We sell to integrators who fit out screen assembly lines, and they keep asking for an air-balanced manipulator arm on a movable base. One operator should pick up a framed display screen, guide it by hand and set it down without carrying any weight. I expect 60 a year. It needs to lift 100 kg at 2 m reach, with 1.6 m of lift. The lowest frame we pick up sits 500 mm off the floor, and nothing may rise above 3.7 m because of the lights. Moving a full load up or down should never take more than 100 N of hand force. Figure on 200 lifts a day.

The screens sit in frames with two side rails, 25 mm high, 650 to 900 mm clear between them. Each rail has an 11 mm hole halfway along and halfway up. Don't mark the frames. The operator also has to lean the screen by at least 15° and swing the arm through at least 300°. A station runs one screen model for weeks at a time, so a bit of setting up at a changeover is fine.

No bolting to the floor: two people must be able to push it to the next station. In use it has to stand inside a 2.6 m circle without tipping, on floors that fall up to 1 in 50, and it can't weigh more than 550 kg or the tail lift won't take it. There's shop air at 6 bar, dipping to 5, and no mains at the stations. If the air fails the load must stay up, and a parked arm must stay parked. I'd like the build cost under 8,000 euros. How you make it and who supplies it is up to you.

**Design reasoning**

**What hangs at two metres**

I start from the far end, because everything below carries it. Besides the 100 kg screen I allow 48 kg for wrist, clamp and handle, 35 kg for elbow and forearm and 23 kg for the links. Straight out and level, the column sees (148 × 2.0 + 35 × 1.4 + 23 × 0.5) × 9.81 = 3.5 kN m. If the screen is also leaned outward it moves out another 0.2 m, so I design for 3.7 kN m.

A carriage on a vertical mast would give 1.6 m of lift. With rollers 400 mm apart, though, 3.7 kN m puts 9 kN on each pair, and at 1% rolling resistance that is already 185 N against the hand. A parallelogram turns the same moment into forces on pivots and keeps the clamp upright. I use links of 1,150 mm, 155 mm from the far pins to the elbow axis and a 695 mm forearm, which makes 2,000 mm. Swinging from 34.2° below level to 56° above gives 1,600 mm of lift. With the main pin at 2,290 mm the tops of the pads come down to 410 mm, and the elbow tops out at 3.3 m.

**Floating the load**

A counterweight on a 358 mm tail would need about 190 × 1,150 / 358 = 610 kg, more than the whole machine may weigh. So an air cylinder pulls the tail down. About 190 kg acts at the far pins, or 1,860 N. The lever ratio between cylinder and load runs from 0.298 to 0.327 over the lift, so the cylinder pulls about 6 kN. A 140 mm bore with a 32 mm rod has 14,590 mm² on the rod side and floats the load at 4.1 to 4.2 bar. A 125 mm bore would need 5.2 bar, which the supply can't promise.

The even lever comes from pivoting the cylinder at its rear cap, 1,180 mm above the floor. The ratio then varies by ±4.6%, which leaves 86 N for the hand. With the pivot at 1,700 mm the spread would be ±14%, about 260 N.

Since a station keeps one screen model for weeks, two precision regulators, one for the empty arm and one for the loaded arm, are enough. That is cheaper than a weighing circuit, but the loaded pressure must be reset at a changeover. If not, a lighter screen shoots up, so a throttle must build that pressure slowly enough to press Stop. It goes on building behind the shut valve, so it must be reset before Stop is released.

The links are 70 × 50 × 4 tube in S355. Beside the main pivot the sleeve hole removes most of the side walls, and bending there would reach nearly 180 MPa. Two 8 mm doublers bring it to about 80 MPa. The tube just beyond them carries about 120 MPa in bending and 10 MPa in tension, and part of that stays on when the arm is empty.

With the forearm swung aside, 148 kg at 695 mm twists the links with 1.0 kN m. Two pivots share it over bearings 62 mm apart, 8 kN each, and the lift adds about 4 kN at the main pin. I size the sealed spherical rollers for 14 kN; they are rated at 44 kN static.

**Standing free on the floor**

Four feet 1,800 mm apart on the diagonal put the tipping line 636 mm from the column. At full load that leaves a margin of about 1.1. Curing it with ballast alone takes some 150 kg more and breaks the mass limit. So the outriggers slide out to 2,230 mm, with the tipping line at 788 mm. The margin is then about 1.5, or about 1.35 with the screen leaned outward. The middle setting serves screens up to 60 kg, with a margin of 1.4. Nothing stops a full load there, so the outriggers must be bolted right out, with the castors at their ends, though that takes a path 1.7 m wide. Ballast still helps, so the deck's cross members are solid 100 × 60 bar, 56 kg together, and double as the threads for the pedestal.

The column turns on two opposed taper roller bearings, 152 mm between centres, so each takes 3.7 / 0.152 = 24 kN. The 70 mm spindle bends at 110 MPa. The column is 140 × 6 tube at 46 MPa. At the elbow a 45 mm stub carries it all, not counting the light rope stay: 1.04 kN m gives 116 MPa, and about 140 MPa with the screen leaned outward. I make that spindle of hardened and tempered 42CrMo4, with a 3 mm radius at the collar.

**Holding still**

The brakes must work without air, so springs apply them and air lifts them. At the column 1,900 N presses linings on both sides of a disc at 148 mm radius: 2 × 0.4 × 1,900 × 0.148 = 225 N m. A floor falling 1 in 50 asks for 74 N m. The elbow brake gives 53 N m against about 25 N m. The lift cylinder carries a spring-applied rod lock for 9 kN; the cylinder itself pulls 7.3 kN at the regulators' 5 bar limit. When the supply drops below 4.6 bar, while the load still floats, a sensing valve shuts off the cylinder, locks its rod and sets both brakes. Either red Stop button does the same.

**Taking hold of the frame**

Gripping the rails from outside relies on friction. I prefer to spread two blades inside the frame, so that it rests on acetal pads. A right- and left-hand screw sets the width, and two 32 mm cylinders move the blades 50 mm each. Two pins stand over each rail and a third enters its hole. A small feeler valve on each blade must find the rail before the loaded pressure comes on. The blades are aluminium because every kilogram here sits at two metres.

A 100 mm cylinder leans the clamp by 21.5°. It gives 530 N m at 6 bar and 440 N m at 5 bar; the load at the pads needs about 200 N m.

**Making and building it at 60 a year**

No piece repays a pattern or a die at this volume, and the cost aim points the same way. The frame is sawn tube and laser-cut plate, welded and painted. Hubs, spindles and pins are turned, and bearing seats are bored after welding. Cylinders, valves, bearings, castors and feet are bought. A stop peg limits the slew, which saves a rotating air feed.

The supply hose runs from the floor to a tank on the column. From the control box a 10 mm hose loops to the lift cylinder, and one 20 mm conduit with twelve small tubes follows the lower link and forearm to the button stations on the handle.

The deck is built first, then the pedestal. The column is preloaded in its hub on the bench and bolted down as a unit. Links, lift cylinder, elbow and forearm follow, then the wrist, the clamp built aside, the handle, and last the tank and box. Every pivot pin comes out after its end screws and washers are removed.

**Check against the brief**

- Payload, reach, lift: 100 kg and 1,600 mm of travel, met, but a frame taken at 500 mm rises only 410 + 1,600 − 500 = 1,510 mm. If the 1.6 m counts from there, it is missed, and the main pin must go up 90 mm, with a little more swing and cylinder stroke to get under the rails. Which is meant? 2,000 mm, missed, as the full reach is there only with the links level; at the top it falls to about 1,490 mm. Is that enough?
- Lowest frame and ceiling: pad tops down to 410 mm, top at 3.3 m, met.
- Hand force: 86 N from geometry; seal and bearing friction come on top, and the 14 N left is 14 / 0.31 / 1,459 = 0.03 bar at the piston: missed. A cam on the link must trim the pressure with the angle, up to 4.3 bar, and friction is to be tested.
- 200 lifts a day: not shown. Each lift changes the links' 130 MPa by more than half, so the fatigue of the welds at the doubler tips must be worked out, and that of the elbow spindle; endurance to be tested.
- Frames: the blades' outer faces span 626 to 924 mm, met. The pins suit only the 25 mm rail. Marking is to be tested with the pads, the blade faces and the steel pins.
- Lean 21.5°, slew 331°: met. The lean goes one way only, away from the handle.
- Circle: 2,330 mm over the foot pads, met.
- Tipping: margin 1.35 at worst by my 490 kg sum, met only with the outriggers bolted right out and the feet screwed level.
- Moving it: it rolls on four castors; the push for two people is to be tested, and the tail lift checked for room for a base 1.7 m square.
- Mass: I put 430 kg in the specification, but my sum of the parts is nearer 490 kg. Both are under 550 kg; the first machine gets weighed.
- No mains: met. Air at 5 bar: enough while the arm stands or moves slowly, but that is only 0.4 bar above the point where everything locks, so the pressure loss at full speed is to be tested.
- Air failure: the load stays up, met by calculation for the lift, with 6.2 kN on the 9 kN lock; the jaws stay spread behind check valves, whose leakage is to be tested. Parking: met by calculation for column, elbow and lift once Stop is pressed, with the lining friction to be tested; missed at the wrist, which has no brake, so the clamp can still turn. A friction ring must hold it, sized like the brakes for a 1 in 50 floor.
- Cost: not costed, so staying under 8,000 euros isn't shown; the bought parts must be quoted and the shop hours priced first. Tube, plate, two preset pressures and the slew stop serve it.

Three more points stay open. With the outriggers right out only 132 mm stays in the guides, so they have some play, which a clamp screw at each guide's mouth must take up. On the castors as drawn, 325 mm from the middle, even the empty arm can tip the base, so they must move out as said above. The arm must be folded and braked before the feet are raised. At the bottom of the lift the handle is only about 120 mm above the floor. A floor rising 1 in 50 takes 50 mm of that 2.5 m out, so the handle must end 50 mm higher to clear a foot.

These changes aren't in the model that follows yet. I won't release it before the reach and lift are agreed, the base, throttle and handle are safe and the cam and friction ring fitted.

design.py (build123d, millimetres) builds the pieces and their assembly, and ends with product, the parts list, where each made piece names the folder of its shop programs. Its other words: bodies: what moves as one, the first standing still; joins: how the copies of a body hold; joints: a tree, each at 0 in the pose drawn; stops: copies that meet at the end of a range; loops: pins that close a linkage; couples: gears, screws, belts and cables; cables: drawn only; order: each copy with the way it comes from, and how far; show: about six seconds of the product at work; in_place: wound, tied or threaded where it sits; carries: the load of its use; yearly: how many are made in a year; spec: the ratings, loads, sizes and flows of such a product; turn: leaves its place by turning; drives: what moves each axis; tools: tool points with their payload; unit: two parts of one bought reducer or screw; tolerances: datums, sizes and fits that matter, by piece. Part 1 of 5:

FILE: design.py
import functools
import math

from build123d import *


# ---------------------------------------------------------------- axes and links
LINK, NOSE, FOREARM = 1150, 155, 695                # pin to pin, far pin to elbow axis, elbow axis to wrist axis
TAIL, PIN_Z, PIN_GAP = 358, 2290, 160               # lever of the lift cylinder, height of the main pin, parallelogram
SLEW_ANGLE, DROP, ELBOW_ANGLE, WRIST_ANGLE = 11, 31, -2, -10
LIFT_DOWN, LIFT_UP = 34.2, 56
TAIL_RISE = 8                                       # of the tail pin above the link's axis, which keeps the cylinder's lever at the top of the lift
ELBOW_SWING = 135                                   # to each side; further on, the stay would meet the elbow cheeks
PAYLOAD, BAR, PEAK_BAR = 100, 6, 7
LIFT_BAR, TRIP_BAR = 5, 4.6                         # end of the precision regulators' scale; supply at which lift and brakes lock. The rated load floats on 4.2

# ---------------------------------------------------------------- screws
PITCH = {4: 0.7, 5: 0.8, 6: 1, 8: 1.25, 10: 1.5, 12: 1.75, 16: 2, 20: 2.5}
CLEAR = {4: 4.5, 5: 5.5, 6: 6.6, 8: 9, 10: 11, 12: 13.5, 16: 17.5, 20: 22}
SUNK = {6: 13.44, 8: 17.92}                         # ISO 10642 heads
G12, G18 = (20.955, 1.814), (9.728, 0.907)          # G1/2 and G1/8 pipe threads, ISO 228
WASHER_T = {12: 2.5, 16: 3}                         # ISO 7089
BIG_WASHER = {8: (24, 2), 10: (30, 2.5), 12: (37, 3)}   # ISO 7093
FIT, PRESS = 0.02, 0.03                             # off a pin that is pushed in, or on a seat that is pressed on; off a bore that holds a ring or bush
LEAD_IN, WELD_PLAY = 1, 0.2                         # chamfer; round a sleeve that is welded in
PIN_THREAD = {8: 18, 10: 22}                        # depth in the ends of pins

# ---------------------------------------------------------------- deck
DECK, DECK_CORNER, FLOOR_Z, FLOOR_T, TOP_T = 800, 45, 150, 12, 10
GUIDE, GUIDE_WALL, GUIDE_FROM, GUIDE_TO, TUBE_R = 60, 4, 60, 532, 6
GUIDE_Z = FLOOR_Z + FLOOR_T + GUIDE / 2
DECK_Z = FLOOR_Z + FLOOR_T + GUIDE + TOP_T
SKIRT_T, SKIRT_AT = 6, 395
MEMBER_W, MEMBER_AT, MEMBER_THREAD = 100, 190, 30   # solid cross members, which are also the ballast
SQUARE, SQUARE_WALL, CAP_T = 50, 5, 3               # tube of outriggers, forearm and post
LEG_FROM, LEG_TO, FOOT_AT = 185, 932, 900
LEG_Z = GUIDE_Z + GUIDE / 2 - GUIDE_WALL - SQUARE / 2
# The rated load needs the outriggers pinned right out, 2230 across; pinned as drawn they are good for 60 kg. The arm is folded and braked before the feet are raised.
LEG_STOP_AT, LEG_OUT, LEG_IN, LEG_SLOT = 505, 215, 155, 9      # travel from the drawn place
LEG_PIN_AT, LEG_PIN, LEG_PIN_HOLE = 470, (8, 70), 8.5           # locks a leg right in, as drawn, or right out
CASTOR_AT, CASTOR_HOLES, CASTOR_PLATE_T, CASTOR_TRAIL, CASTOR_ANGLE = 325, (80, 60), 5, 45, 235
WHEEL_D, WHEEL_W, WHEEL_Z = 110, 32, 57
PUSH_D, PUSH_WALL, PUSH_R, PUSH_X, PUSH_W, PUSH_H = 30, 2, 55, -352, 530, 535
PUSH_FOOT, PUSH_FOOT_T, PUSH_HOLES = 88, 8, 62
PUSH_GUSSET = (22, 50, 5)                           # gussets: width, height, thickness

# ---------------------------------------------------------------- pedestal and slewing hub
COLUMN_D, COLUMN_WALL, PLATE_T = 140, 6, 12
BASE_D, BASE_CIRCLE = 450, 390
FOOT_GUSSET, FOOT_GUSSET_ANGLES = (80, 205, 10), (22, 82, 202, 262)
TOP_GUSSET, TOP_GUSSET_ANGLES = (45, 90, 10), (55, 175, 295)
FLANGE_Z, FLANGE_D, FLANGE_CIRCLE, FLANGE_ANGLE = 694, 240, 204, 25
HUB_PILOT_D, HUB_PILOT_L, HUB_BORE = 120, 8, 92     # inside of the hub
DISC_Z, DISC_D, DISC_T, DISC_CIRCLE, DISC_THREAD = 875, 340, 8, 120, 14
HUB_L = DISC_Z - FLANGE_Z
SLEW_BEARING, SLEW_SEAL = (70, 100, 20), (80, 100, 10)      # 32914
SLEW_LOW, SLEW_HIGH = 14, 146                       # shoulders of the two cups, above the flange joint
SLEW_NUT = (70, 2, 92, 18)                          # thread, pitch, outside, height
COLUMN_Z, SPINDLE_HEAD_T, SPINDLE_SPIGOT = 900, 14, 20
BUFFER, BUFFER_AT, BUFFER_ANGLE = (21.6, 42, 24), 104, 136      # slew stop, behind the column: a polyurethane ring stretched over a peg
PEG_CORE, PEG_FLANGE, PEG_STUD = (22, 26), (42, 4), (16, 26)    # across and high
STOP_SLEEVE = (13, 20, 20)
NIPPLE_ANGLE = 135

# ---------------------------------------------------------------- brakes
LINING_D, LINING_T, BRAKE_GAP = 40, 5, 2            # a lifted lining stands so far off its disc
SLEW_SPRING, ELBOW_SPRING = 1900, 1450              # N of the springs that apply them: 225 N m at the column and 53 N m at the elbow, without air
CALIPER_ANGLE, CALIPER_AT, CALIPER_TO, CALIPER_W, CALIPER_Z, CALIPER_T = -95, 148, 212, 84, 917, 8
GUIDE_PIN_AT, GUIDE_PIN_GAP, GUIDE_BORE, CALIPER_GUIDE = 194, 48, 22, (32, 80, 42)     # the caliper floats on two sleeves in a block
CALIPER_JAW_FROM, BRIDGE_FROM, BRIDGE_W = 124, 98, 96
CALIPER_JAW_Z, BRIDGE_Z = DISC_Z - BRAKE_GAP - LINING_T, CALIPER_Z + CALIPER_T
SLEW_LUG = (50, 28, 10)
SLEW_BRAKE, SLEW_BRAKE_HOLES, SLEW_SHOE = (80, 96, 50, 25), 72, (LINING_D, 45, 10)     # bore, body, height, rod; shoe: across, high, stud
ELBOW_BRAKE, ELBOW_BRAKE_HOLES, ELBOW_SHOE = (50, 64, 70, 20), (50, 44), (LINING_D, 24, 10)
ELBOW_BRAKE_ANGLE, ELBOW_BRAKE_AT, ELBOW_BRAKE_Z = 20, 84, -180
ELBOW_BUFFER, ELBOW_BUFFER_AT, BUFFER_STUD, DISC_EAR_R = (25, 25), 130, 20, 147     # across and long; an ear of the disc meets them
STUD_L, THRUSTER_STROKE, THRUSTER_PISTON, THRUSTER_SPRINGS = 12, 8, 7, 12           # inside of the brake cylinders
SLEW_PISTONS, ELBOW_PISTONS, SLEW_BRAKE_PORT = (22,), (14, 46), (-20, -40)

# ---------------------------------------------------------------- head and links
HEAD_Z, HEAD_PLATE, HEAD_BOLTS, VENT_D = 1990, (182, 216), (136, 174), 60
CHEEK_GAP, CHEEK_W, CHEEK_H, CHEEK_CORNER = 95, 170, 448, 16
CHEEK_Z = HEAD_Z + PLATE_T
HEAD_SPACER_D, HEAD_SPACER_X, HEAD_SPACER_Z = 16, 42, 2437
LINK_H, LINK_W, LINK_WALL, LINK_END = 70, 50, 4, 38
SLEEVE_D, SLEEVE_L, SLEEVE_BORE, PIVOT_BEARING = 60, 91, 46, (25, 52, 23)       # sealed spherical rollers, for 14 kN with the forearm swung aside
PIN_D, SPACER_D, SPACER_BORE, PIN_SHORT = 25, 32, 25.2, 0.4
BEARING_SUNK, BEARING_FLOAT, FORK_PLAY = 3, 1, 0.1  # the far bearing stands off its shoulder, so that the near one alone places the link; play a side between the cheeks
SHIELD_D, SPACER_COLLAR = 51.6, (45.5, 9)           # centre the side spacers and the bearing spacer in the sleeve until the pin is in
DOUBLER_R, DOUBLER_TIP, DOUBLER_T = 48, (85, 14), 8 # on both sides of the main pivot, between the cheeks
TAIL_PIN_D, TAIL_END, TAIL_CORNER, FORK_W, FORK_DEPTH, FORK_R = 30, 32, 16, 40, 68, 11
PEG_AT = 275
LINK_CLIPS, FOREARM_CLIPS = (467, 826), (160, 237, 516)

# ---------------------------------------------------------------- lift cylinder
# Pivoted at its rear cap, the cylinder keeps its lever within 5% of the load's all through the lift. Barrel and cradle below the box
LIFT_BORE, LIFT_ROD, LIFT_STROKE, LIFT_CAP, LIFT_CAP_T, LIFT_PISTON = 140, 32, 500, 157, 35, 28
ROD_LOCK, LIFT_TIE_RODS = (120, 85), 124            # across and high, on the front cap
TRUNNION_X, TRUNNION_Z, TRUNNION_D = -248, 1180, 25
BLOCK, BLOCK_HOLES, BLOCK_Y = (80, 25, 40), 58, 96
CRADLE_T, CRADLE_W, CRADLE_NECK, CRADLE_GAP, CRADLE_ROOT, CRADLE_END = 25, 240, 150, 166, -160, -295
CRADLE_Z = TRUNNION_Z - BLOCK[2] / 2 - CRADLE_T
CRADLE_GUSSET = (88, 160, 12)
LIFT_EYE, LIFT_NUT = (30, 37, 70, 110, 38, 27), (27, 41, 14)    # ISO 8139: bore, width, head, length, shank, thread; nut

# ---------------------------------------------------------------- control box, air unit and tank
BOX_W, BOX_H, BOX_D, SHEET_T, BEND_R, BACK_T = 235, 365, 177, 1.5, 1.5, 3
BOX_X, BOX_Z, BOX_SCREWS = 5, 1695, (160, 160)
RAIL = (200, 40, 25)
DOOR_W, DOOR_H, DOOR_T, DOOR_GAP = 206, 316, 1.5, 2
HINGE_X, HINGE_D, HINGE_BORE, HINGE_L, KNUCKLE_L = -99, 8, 5, 312, 23
HINGE_DEPTH, HINGE_PIN, HINGE_HEAD = DOOR_T + HINGE_D / 2, (4.8, 372), (8, 2)
LOCK_X, LOCK_HOLE, DOOR_STOP, DOOR_STOP_AT = 68, 19.5, (18, 50), (105, 100)
CORNER_GAP, RELIEF = 0.2, 1.5                       # of folded trays
GROMMET_HOLE, TUBE_HOLE, CONDUIT_D = 28, 18, 20
BOX_CONDUIT, BOX_TUBES = (80, 75), [(-52, 100), (-26, 100), (0, 100), (-78, 100)]      # in the floor: across, from the back
REGULATOR_Y, REGULATOR_OUT, REGULATOR_HOLE = 88, 76, 12.5
VALVE_PLATE, VALVE_POSTS, POST_L = (190, 314, 4), (170, 294), 10           # inside of the box
VALVE_XS, VALVE_Y, VALVE_HOLES, VALVE_H = (-72, -46, -20, 6), -66, 46, 30
VALVE_PORTS, PILOT_PORTS = (12, 0, -12), (37, -37)  # supply, A and B; the two pilots
BOOSTER_AT, BOOSTER_HOLES, BOOSTER_PORTS = (-50, 76), 66, (35, -35)
LOGIC_HOLES, LOGIC_H, LOGIC_PORTS = 26, 20, (-10, 0, 10)
INTERLOCKS_AT, SHUTTLES_AT, LOAD_SENSOR_AT, SUPPLY_SENSOR_AT = [(36, -18), (70, -18)], [(36, -56), (70, -56)], (8, 80), (40, -134)
BLOCKING_AT, LOWERING_AT, BLOCKING_HOLES, BLOCKING_PORTS = (42, 44), (-10, 138), 66, [(-20, 0, 10), (20, 0, 10), (0, 7, 4)]      # in, out, pilot
DISTRIBUTOR_AT, DISTRIBUTOR_HOLES, GALLERY_PITCH = (-30, -134), 80, (14, 11)
GALLERIES = ((6, 6, 6, 4), (4, 4, 4), (4, 4, 4, 4), (4, 4, 4, 4), (4, 4, 4, 4))     # tubes of: brakes and tilt, empty, run, part present, set down
MANIFOLD_AT, MANIFOLD_HOLES, MANIFOLD_TUBES, MANIFOLD_PITCH = (0, 12), 170, (10, 10, 6, 6, 6, 6, 4, 4), 20
AIR_BRACKET, AIR_BRACKET_X, AIR_BRACKET_OUT, AIR_BRACKET_R = (120, 125, 45, 3), -10, 14, 3     # wide, high, flange, thick
AIR_SCREWS, AIR_SCREW_OUT, AIR_UNIT_HOLES, AIR_UNIT_DOWN, AIR_ELBOW_AT = 80, 30, 63, 105, 100
TANK_D, TANK_L, TANK_Y, TANK_Z, TANK_LUGS = 130, 400, 190, 1685, 220
SADDLE_W, SADDLE_TO, SADDLE_HOLES, TANK_LUG_T = 110, 122, [(-40, 104), (40, 104)], 10

# ---------------------------------------------------------------- elbow: heights from the upper far pin
ELBOW_TOP, ELBOW_BOTTOM, ELBOW_BORE = -66, -212, 66            # the lock nut stands above the housing, where a hook spanner reaches it
ELBOW_CHEEK = dict(back=-38, top=52, ridge=45, knee=88, shoulder=-46, round=14)
ELBOW_BEARING, ELBOW_SEAL = (45, 75, 20), (55, 75, 8)       # 32009
ELBOW_LOW, ELBOW_HIGH, ELBOW_NUT = -182, -86, (45, 1.5, 65, 13)
ELBOW_SPINDLE_TOP, ELBOW_CAP_D, ELBOW_CAP_T = -50, 60, 14
CAP_SKIRT = (81, 91, 15)                            # inside, outside, deep
ELBOW_DISC_Z, ELBOW_DISC_D, ELBOW_DISC_T, ELBOW_DISC_HOLES = -230, 226, 8, (74, 52)
STUB_D, STUB_OUT, STUB_R, SHOULDER_R, ELBOW_COLLAR = 45, 18, 3, 1, (64, 16)        # 120 MPa of bending at the rated load; radii at the collar and at a cone's shoulder
SHAFT_NUT = (35, 1.5, 52, 11)
FORE_Z, ROOT_FROM, ROOT_TO, ROOT_W, ROOT_THREAD = -298, -48, 55, 70, 15
ELBOW_NIPPLE, EYE_THREAD = (60, -105), 18           # angle and height
ROOT_H = ELBOW_DISC_Z - FORE_Z
FORE_TO, STAY_EYE_AT, EYE_HEIGHT, EYE_RING, EYE_WIRE = 742, 685, 20, 14, 4
ROPE_D, ROPE_CLIPS, TURNBUCKLE_L = 3, (120, 160, 380, 420, 465), 190

# ---------------------------------------------------------------- wrist: heights from the forearm's underside
WRIST_FLANGE_D, WRIST_CIRCLE, WRIST_ANGLES, WRIST_PILOT = 136, 114, (38, 90, 142, 218, 270, 322), (40, 4)
WRIST_D, WRIST_BORE, WRIST_TOP, WRIST_JOINT, CUP_PILOT = 68, 49, -26, -88, (66, 3)
WRIST_BEARING, WRIST_SEAL = (35, 55, 14), (42, 55, 7)       # 32907
WRIST_HIGH, WRIST_LOW, WRIST_END = -48, -72, -101
WRIST_STOP_AT, WRIST_LUG_ANGLE, WRIST_LUG_W, WRIST_LUG_T = 44, 120, 14, 8     # behind the housing
POST_TOP, CUP_BORE, CUP_FLOOR, CUP_VENT, TILT_Z, POST_END = -120, 56, -106, 20, -360, 24

# ---------------------------------------------------------------- clamp: x and z from the tilt pin
TILT_PIN_D, TILT_SLEEVE, TILT_BUSH = 20, (36, 70), (20, 26, 20, 32, 3)     # bush: bore, outside, length, flange, its thickness
FRAME_GAP, EYE_SPACER = 76.4, (20.2, 26)
CLEVIS_AT, LEVER_AT = (-90, 174), (-144, -124)
TILT_BORE, TILT_ROD, TILT_STROKE, TILT_CAP, TILT_CAP_T, TILT_PISTON, TILT_TAIL = 100, 25, 50, 112, 25, 24, 32     # its rod is out with the blades hanging, so the load tilts away from the handle
TILT_EYE, TILT_NUT, CLEVIS_W = (20, 25, 50, 77, 30, 20), (20, 30, 10), 25
GRIP_PLATE, GRIP_Z, GRIP_BOLTS = (84, 62, 10), 207, (62, 43)
EAR_T, EAR_GAP, EAR_R = 8, 25.8, 19
ROD_D, ROD_ZS, ROD_NEAR, ROD_FAR, ROD_THREAD = 25, (-55, -150), -560, 470, 16
MID_Z = sum(ROD_ZS) / 2
ROD_SLEEVE, TIE = (38, 130), (28, 8)
SCREW_X, SCREW_D, SCREW_LEAD, SCREW_NEAR, SCREW_FAR, NOSE_R, LOBE_R = 70, 16, 2, -280, 260, 33, 33
SCREW_BUSH, COLLAR, SCREW_NUT, NUT_HOLES = (16, 20, 12, 24, 2), (16, 28, 12), (16, 24, 30, 48, 6), 36
CARRIER_Y, HAND_WHEEL_Y, HAND_WHEEL_D = 170, -250, 63     # the width is set with the jaws spread, when the near blade stays outside the wheel
BUSHING_D, BUSHING_CIRCLE, BUSHING_FLANGE_T = 40, 51, 8     # sizes of LMF25 and LMK25; bronze lined, so that a push on the pads locks them on the rods
BUSHING_FLOAT = 0.5                                 # the lower bushings find their rod in wider seats before their screws are tightened
JAW_BORE, JAW_ROD, JAW_STROKE, JAW_BODY, JAW_STUB = 32, 12, 50, 138, 24
BLADE_Y, BLADE_T, BLADE_W, BLADE_TIP_W = 390, 20, 72, 52
BLADE_TOP, BLADE_TAPER, BLADE_BOTTOM = -21, (-260, -572), -670
ROW_X, ROW_TOP, ROW_PITCH, ROW_COUNT = -10, -238, 28, 7
BRACKET_W, BRACKET_T, BRACKET_REACH, BRACKET_DROP, BRACKET_HOLES = 20, 8, 127, 94, (52, 80, 110)
FINGER_D, FINGER_L, FINGER_THREAD = 12, 180, 12
PAD_D, PAD_L, PAD_ROUNDS, PAD_FLAT, PAD_XS, PAD_Z, PAD_HOLES, PAD_THREAD = 36, 96, (9, 2), 15, (-8, 28), -624, 66, 18
PAD_X, PAD_TOP = sum(PAD_XS) / 2, PAD_Z + PAD_L / 2
# The rail of the screen's frame lies on the pads. Two pins above it keep it from toppling, and a third, in a hole of the rail, from sliding when it is tilted
FRAME_RAIL, RAIL_PLAY, KEEPER_D, KEEPER_OUT, KEEPER_NOSE, KEEPER_GAP = 25, 1, 10, 20, (5, 6), 28
FEELER_HOLE, FEELER_DOWN, FEELER_BODY, FEELER_HOLES = 7, 1, (18, 16, 48), (15, 35)     # senses the rail on the pads; its holes, below their tops

# ---------------------------------------------------------------- handle: x runs down it, z toward the operator
ARM_TUBE, ARM_WALL, ARM_R, ARM_Z = 30, 2, 3, 113
ARM_PAD, ARM_PLATE_T, ARM_SCREWS = 76, 10, 54
HANDLE_AT, HANDLE_LEAN, HANDLE_L, HANDLE_W = (347, 127), 19.5, 1036, 320
HANDLE_D, HANDLE_WALL, HANDLE_R, CROSS_AT, CROSS_COPE, STRUT_END = 25, 2, 45, 156, 6, 170
STATION_AT, STATION_L, STATION_D, STATION_BACK, PANEL_T = (314, 874), 100, 56, -46, 2
STATION_W = HANDLE_W - HANDLE_D
STATION_LUG, STATION_SCREWS, STATION_HOLE = (30, 22, 5), 270, (0, 22)
BUTTON_YS, BUTTON_HOLE = (-54, -18, 18, 54), 12.5
HANGER, HANGER_X = (20, 72, 4), 82
CLIP_H = 17                                         # from a conduit clip's seat to the conduit's middle


# ---------------------------------------------------------------- sizes that follow from the others
def sin(degrees):
    return math.sin(math.radians(degrees))


def cos(degrees):
    return math.cos(math.radians(degrees))


def polar(radius, angle):
    return radius * cos(angle), radius * sin(angle)


def circle_of(diameter, count, start=0):
    return [polar(diameter / 2, start + 360 * k / count) for k in range(count)]


def corners(width, height, x=0, y=0):
    return [(x + i * width / 2, y + j * height / 2) for i in (-1, 1) for j in (-1, 1)]


def tail_pin(up):
    """Its x and z, with the links so many degrees above level."""
    return -TAIL * cos(up) - TAIL_RISE * sin(up), PIN_Z - TAIL * sin(up) + TAIL_RISE * cos(up)


def lift_length(up):
    return math.dist((TRUNNION_X, TRUNNION_Z), tail_pin(up))


def tilt_spread(length):
    """The angle at the tilt pin between clevis and lever, for a length of the tilt cylinder."""
    a, b = math.hypot(*CLEVIS_AT), math.hypot(*LEVER_AT)
    return math.degrees(math.acos((a * a + b * b - length ** 2) / (2 * a * b)))


def piston_force(bore, rod=0, bar=BAR):
    return round(bar / 10 * math.pi * (bore ** 2 - rod ** 2) / 4)


SIDES, QUARTERS = (-1, 1), (0, 90, 180, 270)
LIFT_LENGTH, TILT_LENGTH = lift_length(-DROP), math.dist(CLEVIS_AT, LEVER_AT)
LIFT_SHUT = (lift_length(LIFT_UP) + lift_length(-LIFT_DOWN) - LIFT_STROKE) / 2
LIFT_FRONT = LIFT_CAP_T + LIFT_STROKE + LIFT_PISTON                             # from the middle of one cap to that of the other
ROD_LOCK_Z = LIFT_FRONT + LIFT_CAP_T / 2
ROD_LOCK_PORT = ROD_LOCK_Z + 0.7 * ROD_LOCK[1]
TILT_SWING = tilt_spread(TILT_LENGTH) - tilt_spread(TILT_LENGTH - TILT_STROKE)
SLEW_STOP = math.degrees(math.asin((BUFFER[1] + SLEW_LUG[2]) / 2 / BUFFER_AT))
WRIST_STOP = math.degrees(math.asin((13 + WRIST_LUG_T) / 2 / WRIST_STOP_AT))    # an M8 head against the lug
BASE_BOLTS = circle_of(BASE_CIRCLE, 6)
MEMBER_HOLES = [(BASE_CIRCLE / 2 - MEMBER_AT, 0), *[(BASE_CIRCLE / 2 * cos(30) - MEMBER_AT, s * BASE_CIRCLE / 4) for s in SIDES]]
FLANGE_BOLTS, DISC_SCREWS = circle_of(FLANGE_CIRCLE, 6, FLANGE_ANGLE), circle_of(DISC_CIRCLE, 6)
CASTORS = corners(2 * CASTOR_AT, 2 * CASTOR_AT)
CASTOR_SCREWS = [spot for x, y in CASTORS for spot in corners(*CASTOR_HOLES, x, y)]
PUSH_SCREWS = [spot for s in SIDES for spot in corners(PUSH_HOLES, PUSH_HOLES, PUSH_X, s * PUSH_W / 2)]
LEG_SCREWS, LEG_PINS = circle_of(2 * LEG_STOP_AT, 4, 45), circle_of(2 * LEG_PIN_AT, 4, 45)
LEG_HOLES = [(LEG_PIN_AT + travel, 0) for travel in (-LEG_OUT, 0, LEG_IN)]
LEG_SLOT_AT = (LEG_STOP_AT - LEG_OUT + (LEG_SLOT - 8) / 2, LEG_STOP_AT + LEG_IN - (LEG_SLOT - 8) / 2)     # its ends meet the M8 stop screw
SLEW_BRAKE_SCREWS = corners(SLEW_BRAKE_HOLES, SLEW_BRAKE_HOLES, CALIPER_AT)
CALIPER_BOLTS = [(GUIDE_PIN_AT, s * GUIDE_PIN_GAP / 2) for s in SIDES]
BEARING_AT = SLEEVE_L / 2 - BEARING_SUNK - PIVOT_BEARING[2]                     # from the middle of a pivot to a bearing
HEAD_PINS = [(0, PIN_Z - CHEEK_Z - drop) for drop in (0, PIN_GAP)]
HEAD_SPACERS = [(s * HEAD_SPACER_X, HEAD_SPACER_Z - CHEEK_Z) for s in SIDES]
HEAD_HOLES = HEAD_SPACERS + [(0, HEAD_SPACER_Z - CHEEK_Z)]
ELBOW_PINS = [(0, 0), (0, -PIN_GAP)]
BLOCK_SCREWS = corners(BLOCK_HOLES, 2 * BLOCK_Y, TRUNNION_X)
AIR_HOLES = [(AIR_BRACKET_X + s * AIR_SCREWS / 2, AIR_BRACKET_OUT + AIR_SCREW_OUT) for s in SIDES]
BOX_FLOOR_HOLES = [([BOX_CONDUIT], GROMMET_HOLE), (BOX_TUBES, TUBE_HOLE), (AIR_HOLES, CLEAR[5])]
DOOR_OPENING = (DOOR_W + 2 * DOOR_GAP, DOOR_H + 2 * DOOR_GAP, 3)
VALVE_SCREWS = [(x, VALVE_Y + s * VALVE_HOLES / 2) for x in VALVE_XS for s in SIDES]
BOOSTER_SCREWS = [(BOOSTER_AT[0] + s * BOOSTER_HOLES / 2, BOOSTER_AT[1]) for s in SIDES]
LOGIC_SCREWS = [(x, y + s * LOGIC_HOLES / 2) for x, y in (*INTERLOCKS_AT, *SHUTTLES_AT, LOAD_SENSOR_AT, SUPPLY_SENSOR_AT) for s in SIDES]
MANIFOLD_SCREWS = [(x + s * gap / 2, y) for (x, y), gap in ((MANIFOLD_AT, MANIFOLD_HOLES), (DISTRIBUTOR_AT, DISTRIBUTOR_HOLES)) for s in SIDES]
BLOCKING_SCREWS = [(x + s * BLOCKING_HOLES / 2, y) for x, y in (BLOCKING_AT, LOWERING_AT) for s in SIDES]
MANIFOLD_PORTS = [(k - 3.5) * MANIFOLD_PITCH for k in range(8)]
GALLERY_PORTS = [[((j - 2) * GALLERY_PITCH[0], (k - 1.5) * GALLERY_PITCH[1], tube) for k, tube in enumerate(tubes)] for j, tubes in enumerate(GALLERIES)]
PLATE_TAPS = VALVE_SCREWS + BOOSTER_SCREWS + LOGIC_SCREWS + MANIFOLD_SCREWS + BLOCKING_SCREWS
ELBOW_DISC_SCREWS, ELBOW_BUFFER_SPOT = corners(*ELBOW_DISC_HOLES), (ELBOW_BUFFER_AT, ELBOW_DISC_Z + ELBOW_DISC_T / 2)
ELBOW_BRAKE_SCREWS = corners(*ELBOW_BRAKE_HOLES, ELBOW_BRAKE_AT, ELBOW_BRAKE_Z + ELBOW_BRAKE[2] / 2)
WRIST_BOLTS, CUP_BOLTS = [polar(WRIST_CIRCLE / 2, a) for a in WRIST_ANGLES], circle_of(WRIST_CIRCLE, 6)
WRIST_STOP_SCREW = polar(WRIST_STOP_AT, WRIST_LUG_ANGLE + 180)
RODS = [(0, z) for z in ROD_ZS]
BUSHING_SCREWS = [(x, y + z) for z in ROD_ZS for x, y in circle_of(BUSHING_CIRCLE, 4, 45)]
NUT_SCREWS = [(SCREW_X, MID_Z + s * NUT_HOLES / 2) for s in SIDES]
ROW = [(ROW_X, ROW_TOP - k * ROW_PITCH) for k in range(ROW_COUNT)]
BRACKET_SCREWS = [ROW[0], ROW[2]]
PAD_SCREWS = [(x, PAD_Z + s * PAD_HOLES / 2) for x in PAD_XS for s in SIDES]
KEEPERS = [(PAD_X + s * KEEPER_GAP / 2, PAD_TOP + FRAME_RAIL + RAIL_PLAY + KEEPER_D / 2) for s in SIDES] + [(PAD_X, PAD_TOP + FRAME_RAIL / 2)]
FEELER_AT, FEELER_SCREWS = (PAD_X, PAD_TOP - FEELER_DOWN), [(PAD_X, PAD_TOP - down) for down in FEELER_HOLES]
BLADE_TAPS = FEELER_SCREWS + [(PAD_X, PAD_Z - PAD_HOLES / 2)]
PIVOT_PIN_L, TAIL_PIN_L = CHEEK_GAP + 2 * PLATE_T - PIN_SHORT, LINK_W - PIN_SHORT
TILT_PIN_L, CLEVIS_PIN_L = FRAME_GAP + 2 * PLATE_T - PIN_SHORT / 2, EAR_GAP + 2 * EAR_T - PIN_SHORT
EYE_SPACER_L = (FRAME_GAP - TILT_EYE[1] - PIN_SHORT) / 2      # the eye stays free with the pin's screws tight
SKIRT_L, MEMBER_L = (2 * at - GUIDE * math.sqrt(2) for at in (SKIRT_AT, MEMBER_AT))
PEDESTAL_L, COLUMN_L = FLANGE_Z - DECK_Z - 2 * PLATE_T, HEAD_Z - PLATE_T - COLUMN_Z
ARM_FROM = SQUARE / 2 + PLATE_T + ARM_PLATE_T
STRUT_BACK = (HANDLE_D + ARM_TUBE) / 2
STRUT_FROM = (HANDLE_AT[1] - STRUT_BACK * sin(HANDLE_LEAN) - ARM_Z) / cos(HANDLE_LEAN)
ARM_L = HANDLE_AT[0] - STRUT_BACK * cos(HANDLE_LEAN) + STRUT_FROM * sin(HANDLE_LEAN) - ARM_FROM
KNEE_MITRE = (90 - HANDLE_LEAN) / 2
STAY_RISE = ELBOW_SPINDLE_TOP + ELBOW_CAP_T - FORE_Z - SQUARE
STAY_L = math.hypot(STAY_EYE_AT, STAY_RISE)
WIDTH_IN = CARRIER_Y - BUSHING_FLANGE_T - ROD_SLEEVE[1] / 2
WIDTH_OUT = ROD_FAR - BLADE_Y - BLADE_T - BUSHING_FLANGE_T

UP, MID = (Align.CENTER, Align.CENTER, Align.MIN), (Align.MIN, Align.CENTER)
DOWN = (Align.CENTER, Align.CENTER, Align.MAX)


# ---------------------------------------------------------------- sketches and cuts that many pieces share
def outline(points, plane=Plane.XY):
    with BuildSketch(plane) as sketch:
        with BuildLine():
            Polyline(*points, close=True)
        make_face()
    return sketch.sketch


def half_section(points):
    """The half section of a round piece, from corners (diameter, z) or (diameter, z, chamfer)."""
    flat = []
    for before, here, after in zip(points[-1:] + points, points, points[1:] + points[:1]):
        corner = Vector(here[0] / 2, here[1])
        if len(here) == 3:
            flat += [corner + (Vector(other[0] / 2, other[1]) - corner).normalized() * here[2] for other in (before, after)]
        else:
            flat.append(corner)
    return outline(flat, Plane.XZ)


def box_section(width, height, wall, radius, plane):
    with BuildSketch(plane) as sketch:
        RectangleRounded(width, height, radius)
        RectangleRounded(width - 2 * wall, height - 2 * wall, radius - wall, mode=Mode.SUBTRACT)
    return sketch.sketch


def holes(spots, diameter):
    with Locations(*spots):
        Hole(diameter / 2)


def core_depth(size, depth):
    """How deep the tap drill goes for a blind thread."""
    return depth + 3 * PITCH[size]


@functools.cache
def blind_thread(size, depth):
    """What tap drill and tap take out below z = 0."""
    core, bottom = size - PITCH[size], core_depth(size, depth)
    with BuildPart() as cut:
        revolve(half_section([(0, 0), (size, 0), (size, -depth), (core, -depth), (core, -bottom), (0, -bottom - 0.3 * core)]), Axis.Z)
    return cut.part


def blind_taps(places, size, depth):
    with Locations(*places):
        add(blind_thread(size, depth), mode=Mode.SUBTRACT)


def on_top(spots, z):
    return [(x, y, z) for x, y in spots]


def countersunk(spots, z, size):
    with Locations(*on_top(spots, z)):
        CounterSinkHole(CLEAR[size] / 2, SUNK[size] / 2, counter_sink_angle=90)


def ring(bore, outside, length, lead_in=0):
    with BuildPart() as piece:
        Cylinder(outside / 2, length, align=UP)
        Hole(bore / 2)
        if lead_in:
            chamfer(piece.edges().filter_by(GeomType.CIRCLE), lead_in)
    return piece.part


def gusset(width, height, thickness):
    """Stands on y = 0 against x = 0; its heel is cut away to pass the weld."""
    with BuildPart() as piece:
        extrude(outline([(thickness, 0), (width, 0), (width, thickness), (thickness, height), (0, height), (0, thickness)]), thickness)
    return piece.part


def rounded(section, corner, radius):
    """A half section with a radius in the corner (diameter, z)."""
    with BuildSketch(Plane.XZ) as sketch:
        add(Plane.XZ.to_local_coords(section))
        fillet(sketch.vertices().sort_by_distance((corner[0] / 2, corner[1], 0))[0], radius)
    return sketch.sketch


def pin(diameter, length, size, through=False, lead_in=LEAD_IN):
    """A pin with a thread in each end, for a washer and a screw."""
    with BuildPart() as piece:
        Cylinder(diameter / 2, length)
        chamfer(piece.edges().filter_by(GeomType.CIRCLE), lead_in)
        if through:
            Hole(size / 2)
        else:
            blind_taps([Pos(0, 0, length / 2), Rot(180, 0, 0) * Pos(0, 0, length / 2)], size, PIN_THREAD[size])
    return piece.part


def channel(width, depth, plane):
    """The section of a U folded from sheet."""
    with BuildSketch(plane) as sketch:
        with Locations((0, depth)):
            RectangleRounded(width, 2 * depth, BEND_R + SHEET_T)
            RectangleRounded(width - 2 * SHEET_T, 2 * (depth - SHEET_T), BEND_R, mode=Mode.SUBTRACT)
            Rectangle(width, depth, align=(Align.CENTER, Align.MIN), mode=Mode.SUBTRACT)
    return sketch.sketch


def tray(width, height, depth):
    """Four walls folded up from a floor on z = 0; above the corner reliefs they meet for the weld."""
    fold, short = BEND_R + SHEET_T, 2 * (SHEET_T + CORNER_GAP)
    with BuildPart() as piece:
        extrude(channel(width, depth, Plane.XZ), height / 2 - fold - RELIEF, both=True)
        extrude(channel(height, depth, Plane.YZ), width / 2 - fold - RELIEF, both=True)
        with Locations(*[(s * (width - SHEET_T) / 2, 0, fold + RELIEF) for s in SIDES]):
            Box(SHEET_T, height - short, depth - fold - RELIEF, align=UP)
        with Locations(*[(0, s * (height - SHEET_T) / 2, fold + RELIEF) for s in SIDES]):
            Box(width - short, SHEET_T, depth - fold - RELIEF, align=UP)
    return piece.part


# ---------------------------------------------------------------- deck
def deck_outline():
    with BuildSketch() as sketch:
        Rectangle(DECK, DECK)
        chamfer(sketch.vertices(), DECK_CORNER)
    return sketch.sketch


def make_deck_floor():
    with BuildPart() as piece:
        extrude(deck_outline(), FLOOR_T)
        Hole(VENT_D / 2)  # drain
        holes(CASTOR_SCREWS, 8)
    return piece.part


def make_deck_top():
    with BuildPart() as piece:
        extrude(deck_outline(), TOP_T)
        holes(BASE_BOLTS, CLEAR[16])
        holes(PUSH_SCREWS + LEG_SCREWS, 8)
        holes(LEG_PINS, LEG_PIN_HOLE)
    return piece.part


def mitred_bar(width, length):
    """Lies along y between two outrigger guides."""
    return outline([(-width / 2, -(length - width) / 2), (width / 2, -(length + width) / 2), (width / 2, (length + width) / 2), (-width / 2, (length - width) / 2)])


def make_deck_skirt():
    with BuildPart() as piece:
        extrude(mitred_bar(SKIRT_T, SKIRT_L), GUIDE / 2, both=True)
    return piece.part


def make_cross_member():
    """All four are tapped alike, so that any of them fits anywhere."""
    with BuildPart() as piece:
        extrude(mitred_bar(MEMBER_W, MEMBER_L), GUIDE / 2, both=True)
        blind_taps(on_top(MEMBER_HOLES, GUIDE / 2), 16, MEMBER_THREAD)
    return piece.part


def make_outrigger_guide():
    with BuildPart() as piece:
        extrude(box_section(GUIDE, GUIDE, GUIDE_WALL, TUBE_R, Plane.YZ.offset(GUIDE_FROM)), GUIDE_TO - GUIDE_FROM)
        with Locations((LEG_STOP_AT, 0, GUIDE / 2)):
            Hole(CLEAR[10] / 2, 2 * GUIDE_WALL)
        holes([(LEG_PIN_AT, 0)], CLEAR[8])
    return piece.part


def make_outrigger():
    with BuildPart() as piece:
        extrude(box_section(SQUARE, SQUARE, SQUARE_WALL, TUBE_R, Plane.YZ.offset(LEG_FROM)), LEG_TO - LEG_FROM)
        with BuildSketch(Plane.XY.offset(SQUARE / 2)):
            SlotCenterPoint((sum(LEG_SLOT_AT) / 2, 0), (LEG_SLOT_AT[0], 0), LEG_SLOT)
        extrude(amount=-2 * SQUARE_WALL, mode=Mode.SUBTRACT)
        holes([(FOOT_AT, 0)], CLEAR[20])
        holes(LEG_HOLES, LEG_PIN_HOLE)
    return piece.part


def make_tube_cap():
    with BuildPart() as piece:
        with BuildSketch():
            RectangleRounded(SQUARE - 2, SQUARE - 2, TUBE_R - 1)
        extrude(amount=CAP_T)
    return piece.part


def bent_u(width, leg, radius, diameter, wall):
    """A U of tube in the XY plane: its back lies on x = 0, its legs run toward +x."""
    with BuildPart() as piece:
        with BuildLine() as path:
            FilletPolyline((leg, -width / 2), (0, -width / 2), (0, width / 2), (leg, width / 2), radius=radius)
        with BuildSketch(Plane((leg, -width / 2, 0), z_dir=(-1, 0, 0))):
            Circle(diameter / 2)
            Circle(diameter / 2 - wall, mode=Mode.SUBTRACT)
        sweep(path=path.wire())
    return piece.part


def make_push_handle():
    return bent_u(PUSH_W, PUSH_H, PUSH_R, PUSH_D, PUSH_WALL)


def make_push_handle_foot():
    with BuildPart() as piece:
        with BuildSketch():
            RectangleRounded(PUSH_FOOT, PUSH_FOOT, 4)
        extrude(amount=PUSH_FOOT_T)
        Hole(10 / 2)  # vent
        holes(corners(PUSH_HOLES, PUSH_HOLES), CLEAR[8])
    return piece.part


def make_push_handle_gusset():
    return gusset(*PUSH_GUSSET)


# ---------------------------------------------------------------- pedestal and slewing hub
def make_pedestal_foot():
    with BuildPart() as piece:
        Cylinder(BASE_D / 2, PLATE_T, align=UP)
        Hole(VENT_D / 2)
        holes(BASE_BOLTS, CLEAR[16])
    return piece.part


def make_pedestal_tube():
    return ring(COLUMN_D - 2 * COLUMN_WALL, COLUMN_D, PEDESTAL_L)


def make_foot_gusset():
    return gusset(*FOOT_GUSSET)


def make_top_gusset():
    return gusset(*TOP_GUSSET)


def make_hub_flange():
    with BuildPart() as piece:
        Cylinder(FLANGE_D / 2, PLATE_T, align=UP)
        Hole((HUB_PILOT_D + 0.4) / 2)
        holes(FLANGE_BOLTS, CLEAR[12])
    return piece.part


def radial(angle, radius, z):
    """A place on a round wall, with z pointing out of it."""
    return Rot(0, 0, angle) * Pos(radius, 0, z) * Rot(0, 90, 0)


def make_slewing_hub():
    """z = 0 is the flange joint. The pilot centres the hub on the pedestal."""
    seat = SLEW_BEARING[1] - PRESS
    with BuildPart() as piece:
        revolve(half_section([(seat, -HUB_PILOT_L, LEAD_IN), (HUB_PILOT_D, -HUB_PILOT_L, LEAD_IN), (HUB_PILOT_D, PLATE_T), (COLUMN_D, PLATE_T), (COLUMN_D, HUB_L, LEAD_IN),
                              (seat, HUB_L, LEAD_IN), (seat, SLEW_HIGH), (HUB_BORE, SLEW_HIGH), (HUB_BORE, SLEW_LOW), (seat, SLEW_LOW)]), Axis.Z)
        blind_taps(on_top(DISC_SCREWS, HUB_L), 6, DISC_THREAD)
        with Locations(radial(NIPPLE_ANGLE, COLUMN_D / 2, HUB_L / 2)):
            Hole(6 / 2, COLUMN_D / 4)  # grease nipple
    return piece.part


def make_slew_disc():
    with BuildPart() as piece:
        Cylinder(DISC_D / 2, DISC_T, align=UP)
        Hole(HUB_BORE / 2)
        countersunk(DISC_SCREWS, DISC_T, 6)
        holes([polar(BUFFER_AT, BUFFER_ANGLE)], CLEAR[PEG_STUD[0]])
    return piece.part


def make_slew_stop_peg():
    """Its flange lies on the disc, at z = 0, and its stud points along +z"""
    (core, high), (flange, thick), (stud, long) = PEG_CORE, PEG_FLANGE, PEG_STUD
    neck = stud - 1.5 * PITCH[stud]
    with BuildPart() as piece:
        section = half_section([(0, -thick - high), (core, -thick - high, LEAD_IN), (core, -thick), (flange, -thick), (flange, 0), (neck, 0), (neck, 4), (stud, 4), (stud, long, 2), (0, long)])
        revolve(rounded(section, (core, -thick), SHOULDER_R), Axis.Z)
    return piece.part


def journal(bearing, pitch, end, far, near):
    """Corners of a shaft for two taper rollers, from its threaded end: the nut slides the first cone, and the second is pressed on. far, near: the back faces of the cones."""
    bore, _, width = bearing
    way, loose, root = math.copysign(1, near - far), bore - FIT, bore - 1.5 * pitch
    return [(0, end), (loose, end, pitch), (loose, far - way * pitch), (root, far - way * pitch), (root, far + way * 3), (loose, far + way * 3),
            (loose, near - way * (width + 2)), (bore + FIT, near - way * width), (bore + FIT, near)]


def make_slewing_spindle():
    """z = 0 is the flange joint. Its head is welded into the column"""
    low, high, head = SLEW_LOW - SLEW_BEARING[2], SLEW_HIGH + SLEW_BEARING[2], COLUMN_Z - FLANGE_Z
    spigot = COLUMN_D - 2 * COLUMN_WALL - 0.5
    with BuildPart() as piece:
        section = half_section([*journal(SLEW_BEARING, SLEW_NUT[1], low - SLEW_NUT[3] - 4, low, high), (SLEW_SEAL[0], high, LEAD_IN), (SLEW_SEAL[0], head - SPINDLE_HEAD_T),
                                (COLUMN_D, head - SPINDLE_HEAD_T, LEAD_IN), (COLUMN_D, head), (spigot, head), (spigot, head + SPINDLE_SPIGOT, 2), (0, head + SPINDLE_SPIGOT)])
        revolve(rounded(section, (SLEW_BEARING[0], high), SHOULDER_R), Axis.Z)
    return piece.part


# ---------------------------------------------------------------- column
def make_column_tube():
    return ring(COLUMN_D - 2 * COLUMN_WALL, COLUMN_D, COLUMN_L)


def make_head_plate():
    with BuildPart() as piece:
        with BuildSketch():
            RectangleRounded(*HEAD_PLATE, 6)
        extrude(amount=PLATE_T)
        Hole(VENT_D / 2)
        holes(corners(*HEAD_BOLTS), CLEAR[12])
    return piece.part


def make_head_cheek():
    with BuildPart() as piece:
        with BuildSketch() as side:
            Rectangle(CHEEK_W, CHEEK_H, align=(Align.CENTER, Align.MIN))
            chamfer(side.vertices().group_by(Axis.Y)[-1], CHEEK_CORNER)
        extrude(amount=PLATE_T)
        holes(HEAD_PINS, PIN_D)
        holes(HEAD_HOLES, CLEAR[8])
    return piece.part


def make_head_spacer():
    return pin(HEAD_SPACER_D, CHEEK_GAP, 8)


def make_caliper_plate():
    """Welded to the column; the lifted caliper rests on it."""
    with BuildPart() as piece:
        with BuildSketch():
            with Locations((COLUMN_D / 4, 0)):
                Rectangle(CALIPER_TO - COLUMN_D / 4, CALIPER_W, align=MID)
            Circle(COLUMN_D / 2, mode=Mode.SUBTRACT)
        extrude(amount=CALIPER_T)
        holes([(CALIPER_AT, 0)], LINING_D + 2)
        holes(CALIPER_BOLTS, GUIDE_BORE + 2)
    return piece.part


def make_slew_stop_lug():
    """Props the caliper plate, and meets the buffer on the disc."""
    with BuildPart() as piece:
        Box(*SLEW_LUG, align=Align.MIN)
    return piece.part


def make_caliper_guide():
    """Welded under the caliper plate, level with the disc; it takes the braking force from the sleeves."""
    with BuildPart() as piece:
        Box(*CALIPER_GUIDE, align=UP)
        holes([(0, y) for _, y in CALIPER_BOLTS], GUIDE_BORE)
    return piece.part


def make_caliper_sleeve():
    """Two of them hold bridge and jaw apart, and slide in the guide, so that both linings bite"""
    return ring(CLEAR[10], GUIDE_BORE - 0.4, BRIDGE_Z - CALIPER_JAW_Z, 0.5)


def make_caliper_bridge():
    """Carries the brake cylinder, and guides its shoe."""
    with BuildPart() as piece:
        with BuildSketch():
            with Locations((BRIDGE_FROM, 0)):
                RectangleRounded(CALIPER_TO - BRIDGE_FROM, BRIDGE_W, 6, align=MID)
        extrude(amount=PLATE_T)
        holes([(CALIPER_AT, 0)], LINING_D + 0.6)
        holes(CALIPER_BOLTS, 10)
        holes(SLEW_BRAKE_SCREWS, 6)
    return piece.part


def make_caliper_jaw():
    with BuildPart() as piece:
        with BuildSketch():
            with Locations((CALIPER_JAW_FROM, 0)):
                RectangleRounded(CALIPER_TO - CALIPER_JAW_FROM, CALIPER_GUIDE[1], 6, align=MID)
        extrude(amount=PLATE_T)
        holes(CALIPER_BOLTS, CLEAR[10])
    return piece.part


def shoe(diameter, height, stud):
    """Screws into the piston rod; the lining is bonded under it."""
    neck = stud - 1.5 * PITCH[stud]
    with BuildPart() as piece:
        revolve(half_section([(0, 0), (diameter, 0), (diameter, height, 2), (neck, height), (neck, height + 3), (stud, height + 3), (stud, height + STUD_L, LEAD_IN), (0, height + STUD_L)]), Axis.Z)
    return piece.part


def make_slew_brake_shoe():
    return shoe(*SLEW_SHOE)


def make_elbow_brake_shoe():
    return shoe(*ELBOW_SHOE)


def make_cylinder_cradle():
    """A fork on the back of the column; the trunnion blocks stand on its arms."""
    half = [(-COLUMN_D / 7, CRADLE_NECK / 2), (CRADLE_ROOT + 65, CRADLE_NECK / 2 + 10), (CRADLE_ROOT + 15, CRADLE_W / 2), (CRADLE_END, CRADLE_W / 2), (CRADLE_END, CRADLE_GAP / 2), (CRADLE_ROOT, CRADLE_GAP / 2)]
    with BuildPart() as piece:
        with BuildSketch() as plan:
            add(outline(half + [(x, -y) for x, y in reversed(half)]))
            fillet(plan.vertices().filter_by_position(Axis.X, CRADLE_ROOT - 1, CRADLE_ROOT + 1), 15)
            Circle(COLUMN_D / 2, mode=Mode.SUBTRACT)
        extrude(amount=CRADLE_T)
        holes(BLOCK_SCREWS, 10)
    return piece.part


def make_cradle_gusset():
    return gusset(*CRADLE_GUSSET)


def make_box_rail():
    with BuildPart() as piece:
        Box(*RAIL, align=UP)
        holes([(s * BOX_SCREWS[0] / 2, 0) for s in SIDES], 8)
    return piece.part


def make_tank_saddle():
    with BuildPart() as piece:
        with BuildSketch() as plan:
            Rectangle(SADDLE_W, SADDLE_TO, align=(Align.CENTER, Align.MIN))
            fillet(plan.vertices().group_by(Axis.Y)[-1], 6)
            Circle(COLUMN_D / 2, mode=Mode.SUBTRACT)
            Rectangle(SADDLE_W, COLUMN_D * 0.75, mode=Mode.SUBTRACT)
        extrude(amount=PLATE_T)
        holes(SADDLE_HOLES, 8)
    return piece.part


# ---------------------------------------------------------------- control box
def make_box_body():
    """Its front lies on z = 0, and its floor is the wall at +y."""
    with BuildPart() as piece:
        add(tray(BOX_W, BOX_H, BOX_D))
        with BuildSketch():
            RectangleRounded(*DOOR_OPENING)
        extrude(amount=SHEET_T, mode=Mode.SUBTRACT)
        for spots, diameter in BOX_FLOOR_HOLES:
            with Locations(*[Pos(x, BOX_H / 2, BOX_D - out) * Rot(90, 0, 0) for x, out in spots]):
                Hole(diameter / 2, 2 * SHEET_T)
        with Locations(*[Pos(BOX_W / 2, s * REGULATOR_Y, BOX_D - REGULATOR_OUT) * Rot(0, 90, 0) for s in SIDES]):
            Hole(REGULATOR_HOLE / 2, 2 * SHEET_T)
        with Locations(Pos(HINGE_X, 0, HINGE_DEPTH) * Rot(90, 0, 0)):
            Hole(HINGE_BORE / 2)
    return piece.part


def make_box_back():
    with BuildPart() as piece:
        Box(BOX_W, BOX_H, BACK_T, align=UP)
        holes(corners(*BOX_SCREWS), CLEAR[8])
        holes(corners(*VALVE_POSTS), CLEAR[5])
    return piece.part


def make_box_door():
    with BuildPart() as piece:
        with BuildSketch():
            RectangleRounded(DOOR_W, DOOR_H, 2)
        extrude(amount=DOOR_T)
        holes([(LOCK_X, 0)], LOCK_HOLE)
    return piece.part


def make_door_stop():
    with BuildPart() as piece:
        Box(*DOOR_STOP, SHEET_T, align=UP)
    return piece.part


def make_hinge_tube():
    return ring(HINGE_BORE, HINGE_D, HINGE_L)

def make_hinge_knuckle():
    return ring(HINGE_BORE, HINGE_D, KNUCKLE_L)


def make_hinge_pin():
    with BuildPart() as piece:
        Cylinder(HINGE_PIN[0] / 2, HINGE_PIN[1], align=DOWN)
        Cylinder(HINGE_HEAD[0] / 2, HINGE_HEAD[1], align=UP)
    return piece.part


def make_valve_plate():
    with BuildPart() as piece:
        with BuildSketch():
            RectangleRounded(*VALVE_PLATE[:2], 5)
        extrude(amount=VALVE_PLATE[2])
        holes(corners(*VALVE_POSTS), CLEAR[5])
        holes(PLATE_TAPS, 4)
    return piece.part


def make_air_unit_bracket():
    """An angle: the flange under the box lies on z = 0, the plate rises at y = 0."""
    width, height, flange, thick = AIR_BRACKET
    with BuildPart() as piece:
        with BuildSketch(Plane.YZ) as side:
            add(outline([(0, 0), (flange, 0), (flange, thick), (thick, thick), (thick, height), (0, height)]))
            fillet(side.vertices().sort_by_distance((thick, thick, 0))[0], AIR_BRACKET_R)
            fillet(side.vertices().sort_by_distance((0, 0, 0))[0], AIR_BRACKET_R + thick)
        extrude(amount=width / 2, both=True)
        holes([(s * AIR_SCREWS / 2, AIR_SCREW_OUT) for s in SIDES], CLEAR[5])
        with Locations(*[Pos(s * AIR_UNIT_HOLES / 2, 0, AIR_UNIT_DOWN) * Rot(90, 0, 0) for s in SIDES]):
            Hole(CLEAR[5] / 2)
    return piece.part


# ---------------------------------------------------------------- parallelogram: the links lie on their sides, with their pins along z
def make_upper_link():
    end = -TAIL - TAIL_END
    with BuildPart() as piece:
        extrude(box_section(LINK_H, LINK_W, LINK_WALL, TUBE_R, Plane.YZ.offset(end)), LINK + LINK_END - end)
        for s in SIDES:
            corner = [(end, s * (LINK_H / 2 - TAIL_CORNER)), (end + TAIL_CORNER, s * LINK_H / 2), (end, s * LINK_H / 2)]
            extrude(outline(corner), LINK_W, both=True, mode=Mode.SUBTRACT)
        with BuildSketch(Plane.XZ):  # fork for the rod eye
            with Locations((-TAIL, 0)):
                RectangleRounded(2 * FORK_DEPTH, FORK_W, FORK_R)
        extrude(amount=LINK_H, both=True, mode=Mode.SUBTRACT)
        holes([(0, 0), (LINK, 0)], SLEEVE_D + WELD_PLAY)
        holes([(-TAIL, TAIL_RISE)], TAIL_PIN_D)
        with Locations((-PEG_AT, 0, LINK_W / 2)):
            Hole(CLEAR[12] / 2, 2 * LINK_WALL)
    return piece.part


def make_lower_link():
    with BuildPart() as piece:
        extrude(box_section(LINK_H, LINK_W, LINK_WALL, TUBE_R, Plane.YZ.offset(-LINK_END)), LINK + 2 * LINK_END)
        holes([(0, 0), (LINK, 0)], SLEEVE_D + WELD_PLAY)
        with Locations(*[Pos(x, -LINK_H / 2, 0) * Rot(90, 0, 0) for x in LINK_CLIPS]):
            Hole(4 / 2, 2 * LINK_WALL)
    return piece.part


def make_link_doubler():
    """Welded to the link all round and to the sleeve; its tips end where the tube's side bends least."""
    (at, tip), middle = DOUBLER_TIP, (0, 0, DOUBLER_R)
    with BuildPart() as piece:
        extrude(wrapped([(-at, 0, tip), middle, (at, 0, tip), middle]), DOUBLER_T)
        Hole((SLEEVE_D + 2 * WELD_PLAY) / 2)
    return piece.part


def make_pivot_sleeve():
    """Welded through a link, with the deeper seat at -z"""
    seat, end, near, far = PIVOT_BEARING[1] - PRESS, SLEEVE_L / 2, BEARING_AT, BEARING_FLOAT - BEARING_AT
    with BuildPart() as piece:
        revolve(half_section([(seat, -end, 0.5), (SLEEVE_D, -end, 0.5), (SLEEVE_D, end, 0.5), (seat, end, 0.5), (seat, near), (SLEEVE_BORE, near), (SLEEVE_BORE, far), (seat, far)]), Axis.Z)
    return piece.part


def make_pivot_pin():
    return pin(PIN_D - FIT, PIVOT_PIN_L, 10, lead_in=1.5)


def make_bearing_spacer():
    collar, half = SPACER_COLLAR[0], SPACER_COLLAR[1] / 2
    with BuildPart() as piece:
        revolve(half_section([(SPACER_BORE, -BEARING_AT, 0.5), (SPACER_D, -BEARING_AT, 0.5), (SPACER_D, -half), (collar, -half), (collar, half), (SPACER_D, half),
                              (SPACER_D, BEARING_AT, 0.5), (SPACER_BORE, BEARING_AT, 0.5)]), Axis.Z)
    return piece.part


def make_side_spacer():
    """Its hub lies on the inner ring, at z = 0; its rim sits in the sleeve's mouth, and its chamfer leads the link between the cheeks."""
    thick = (CHEEK_GAP - SLEEVE_L) / 2 + BEARING_SUNK - FORK_PLAY
    with BuildPart() as piece:
        revolve(half_section([(SPACER_BORE, 0), (SPACER_D, 0), (SPACER_D, 0.8), (SHIELD_D, 0.8), (SHIELD_D, thick, 1.5), (SPACER_BORE, thick, 0.5)]), Axis.Z)
    return piece.part


def make_tail_pin():
    return pin(TAIL_PIN_D - 2 * FIT, TAIL_PIN_L, 12, through=True)


def make_stop_sleeve():
    """Under an M12 screw it makes the peg on the tail."""
    return ring(*STOP_SLEEVE)


# ---------------------------------------------------------------- elbow and forearm
def make_elbow_cheek():
    c = ELBOW_CHEEK
    with BuildPart() as piece:
        with BuildSketch() as side:
            add(outline([(c["back"], ELBOW_BOTTOM), (NOSE, ELBOW_BOTTOM), (NOSE, c["shoulder"]), (c["knee"], c["shoulder"]), (c["ridge"], c["top"]), (c["back"], c["top"])]))
            fillet(side.vertices().filter_by_position(Axis.X, c["back"], c["ridge"]), c["round"])
        extrude(amount=PLATE_T)
        holes(ELBOW_PINS, PIN_D)
    return piece.part
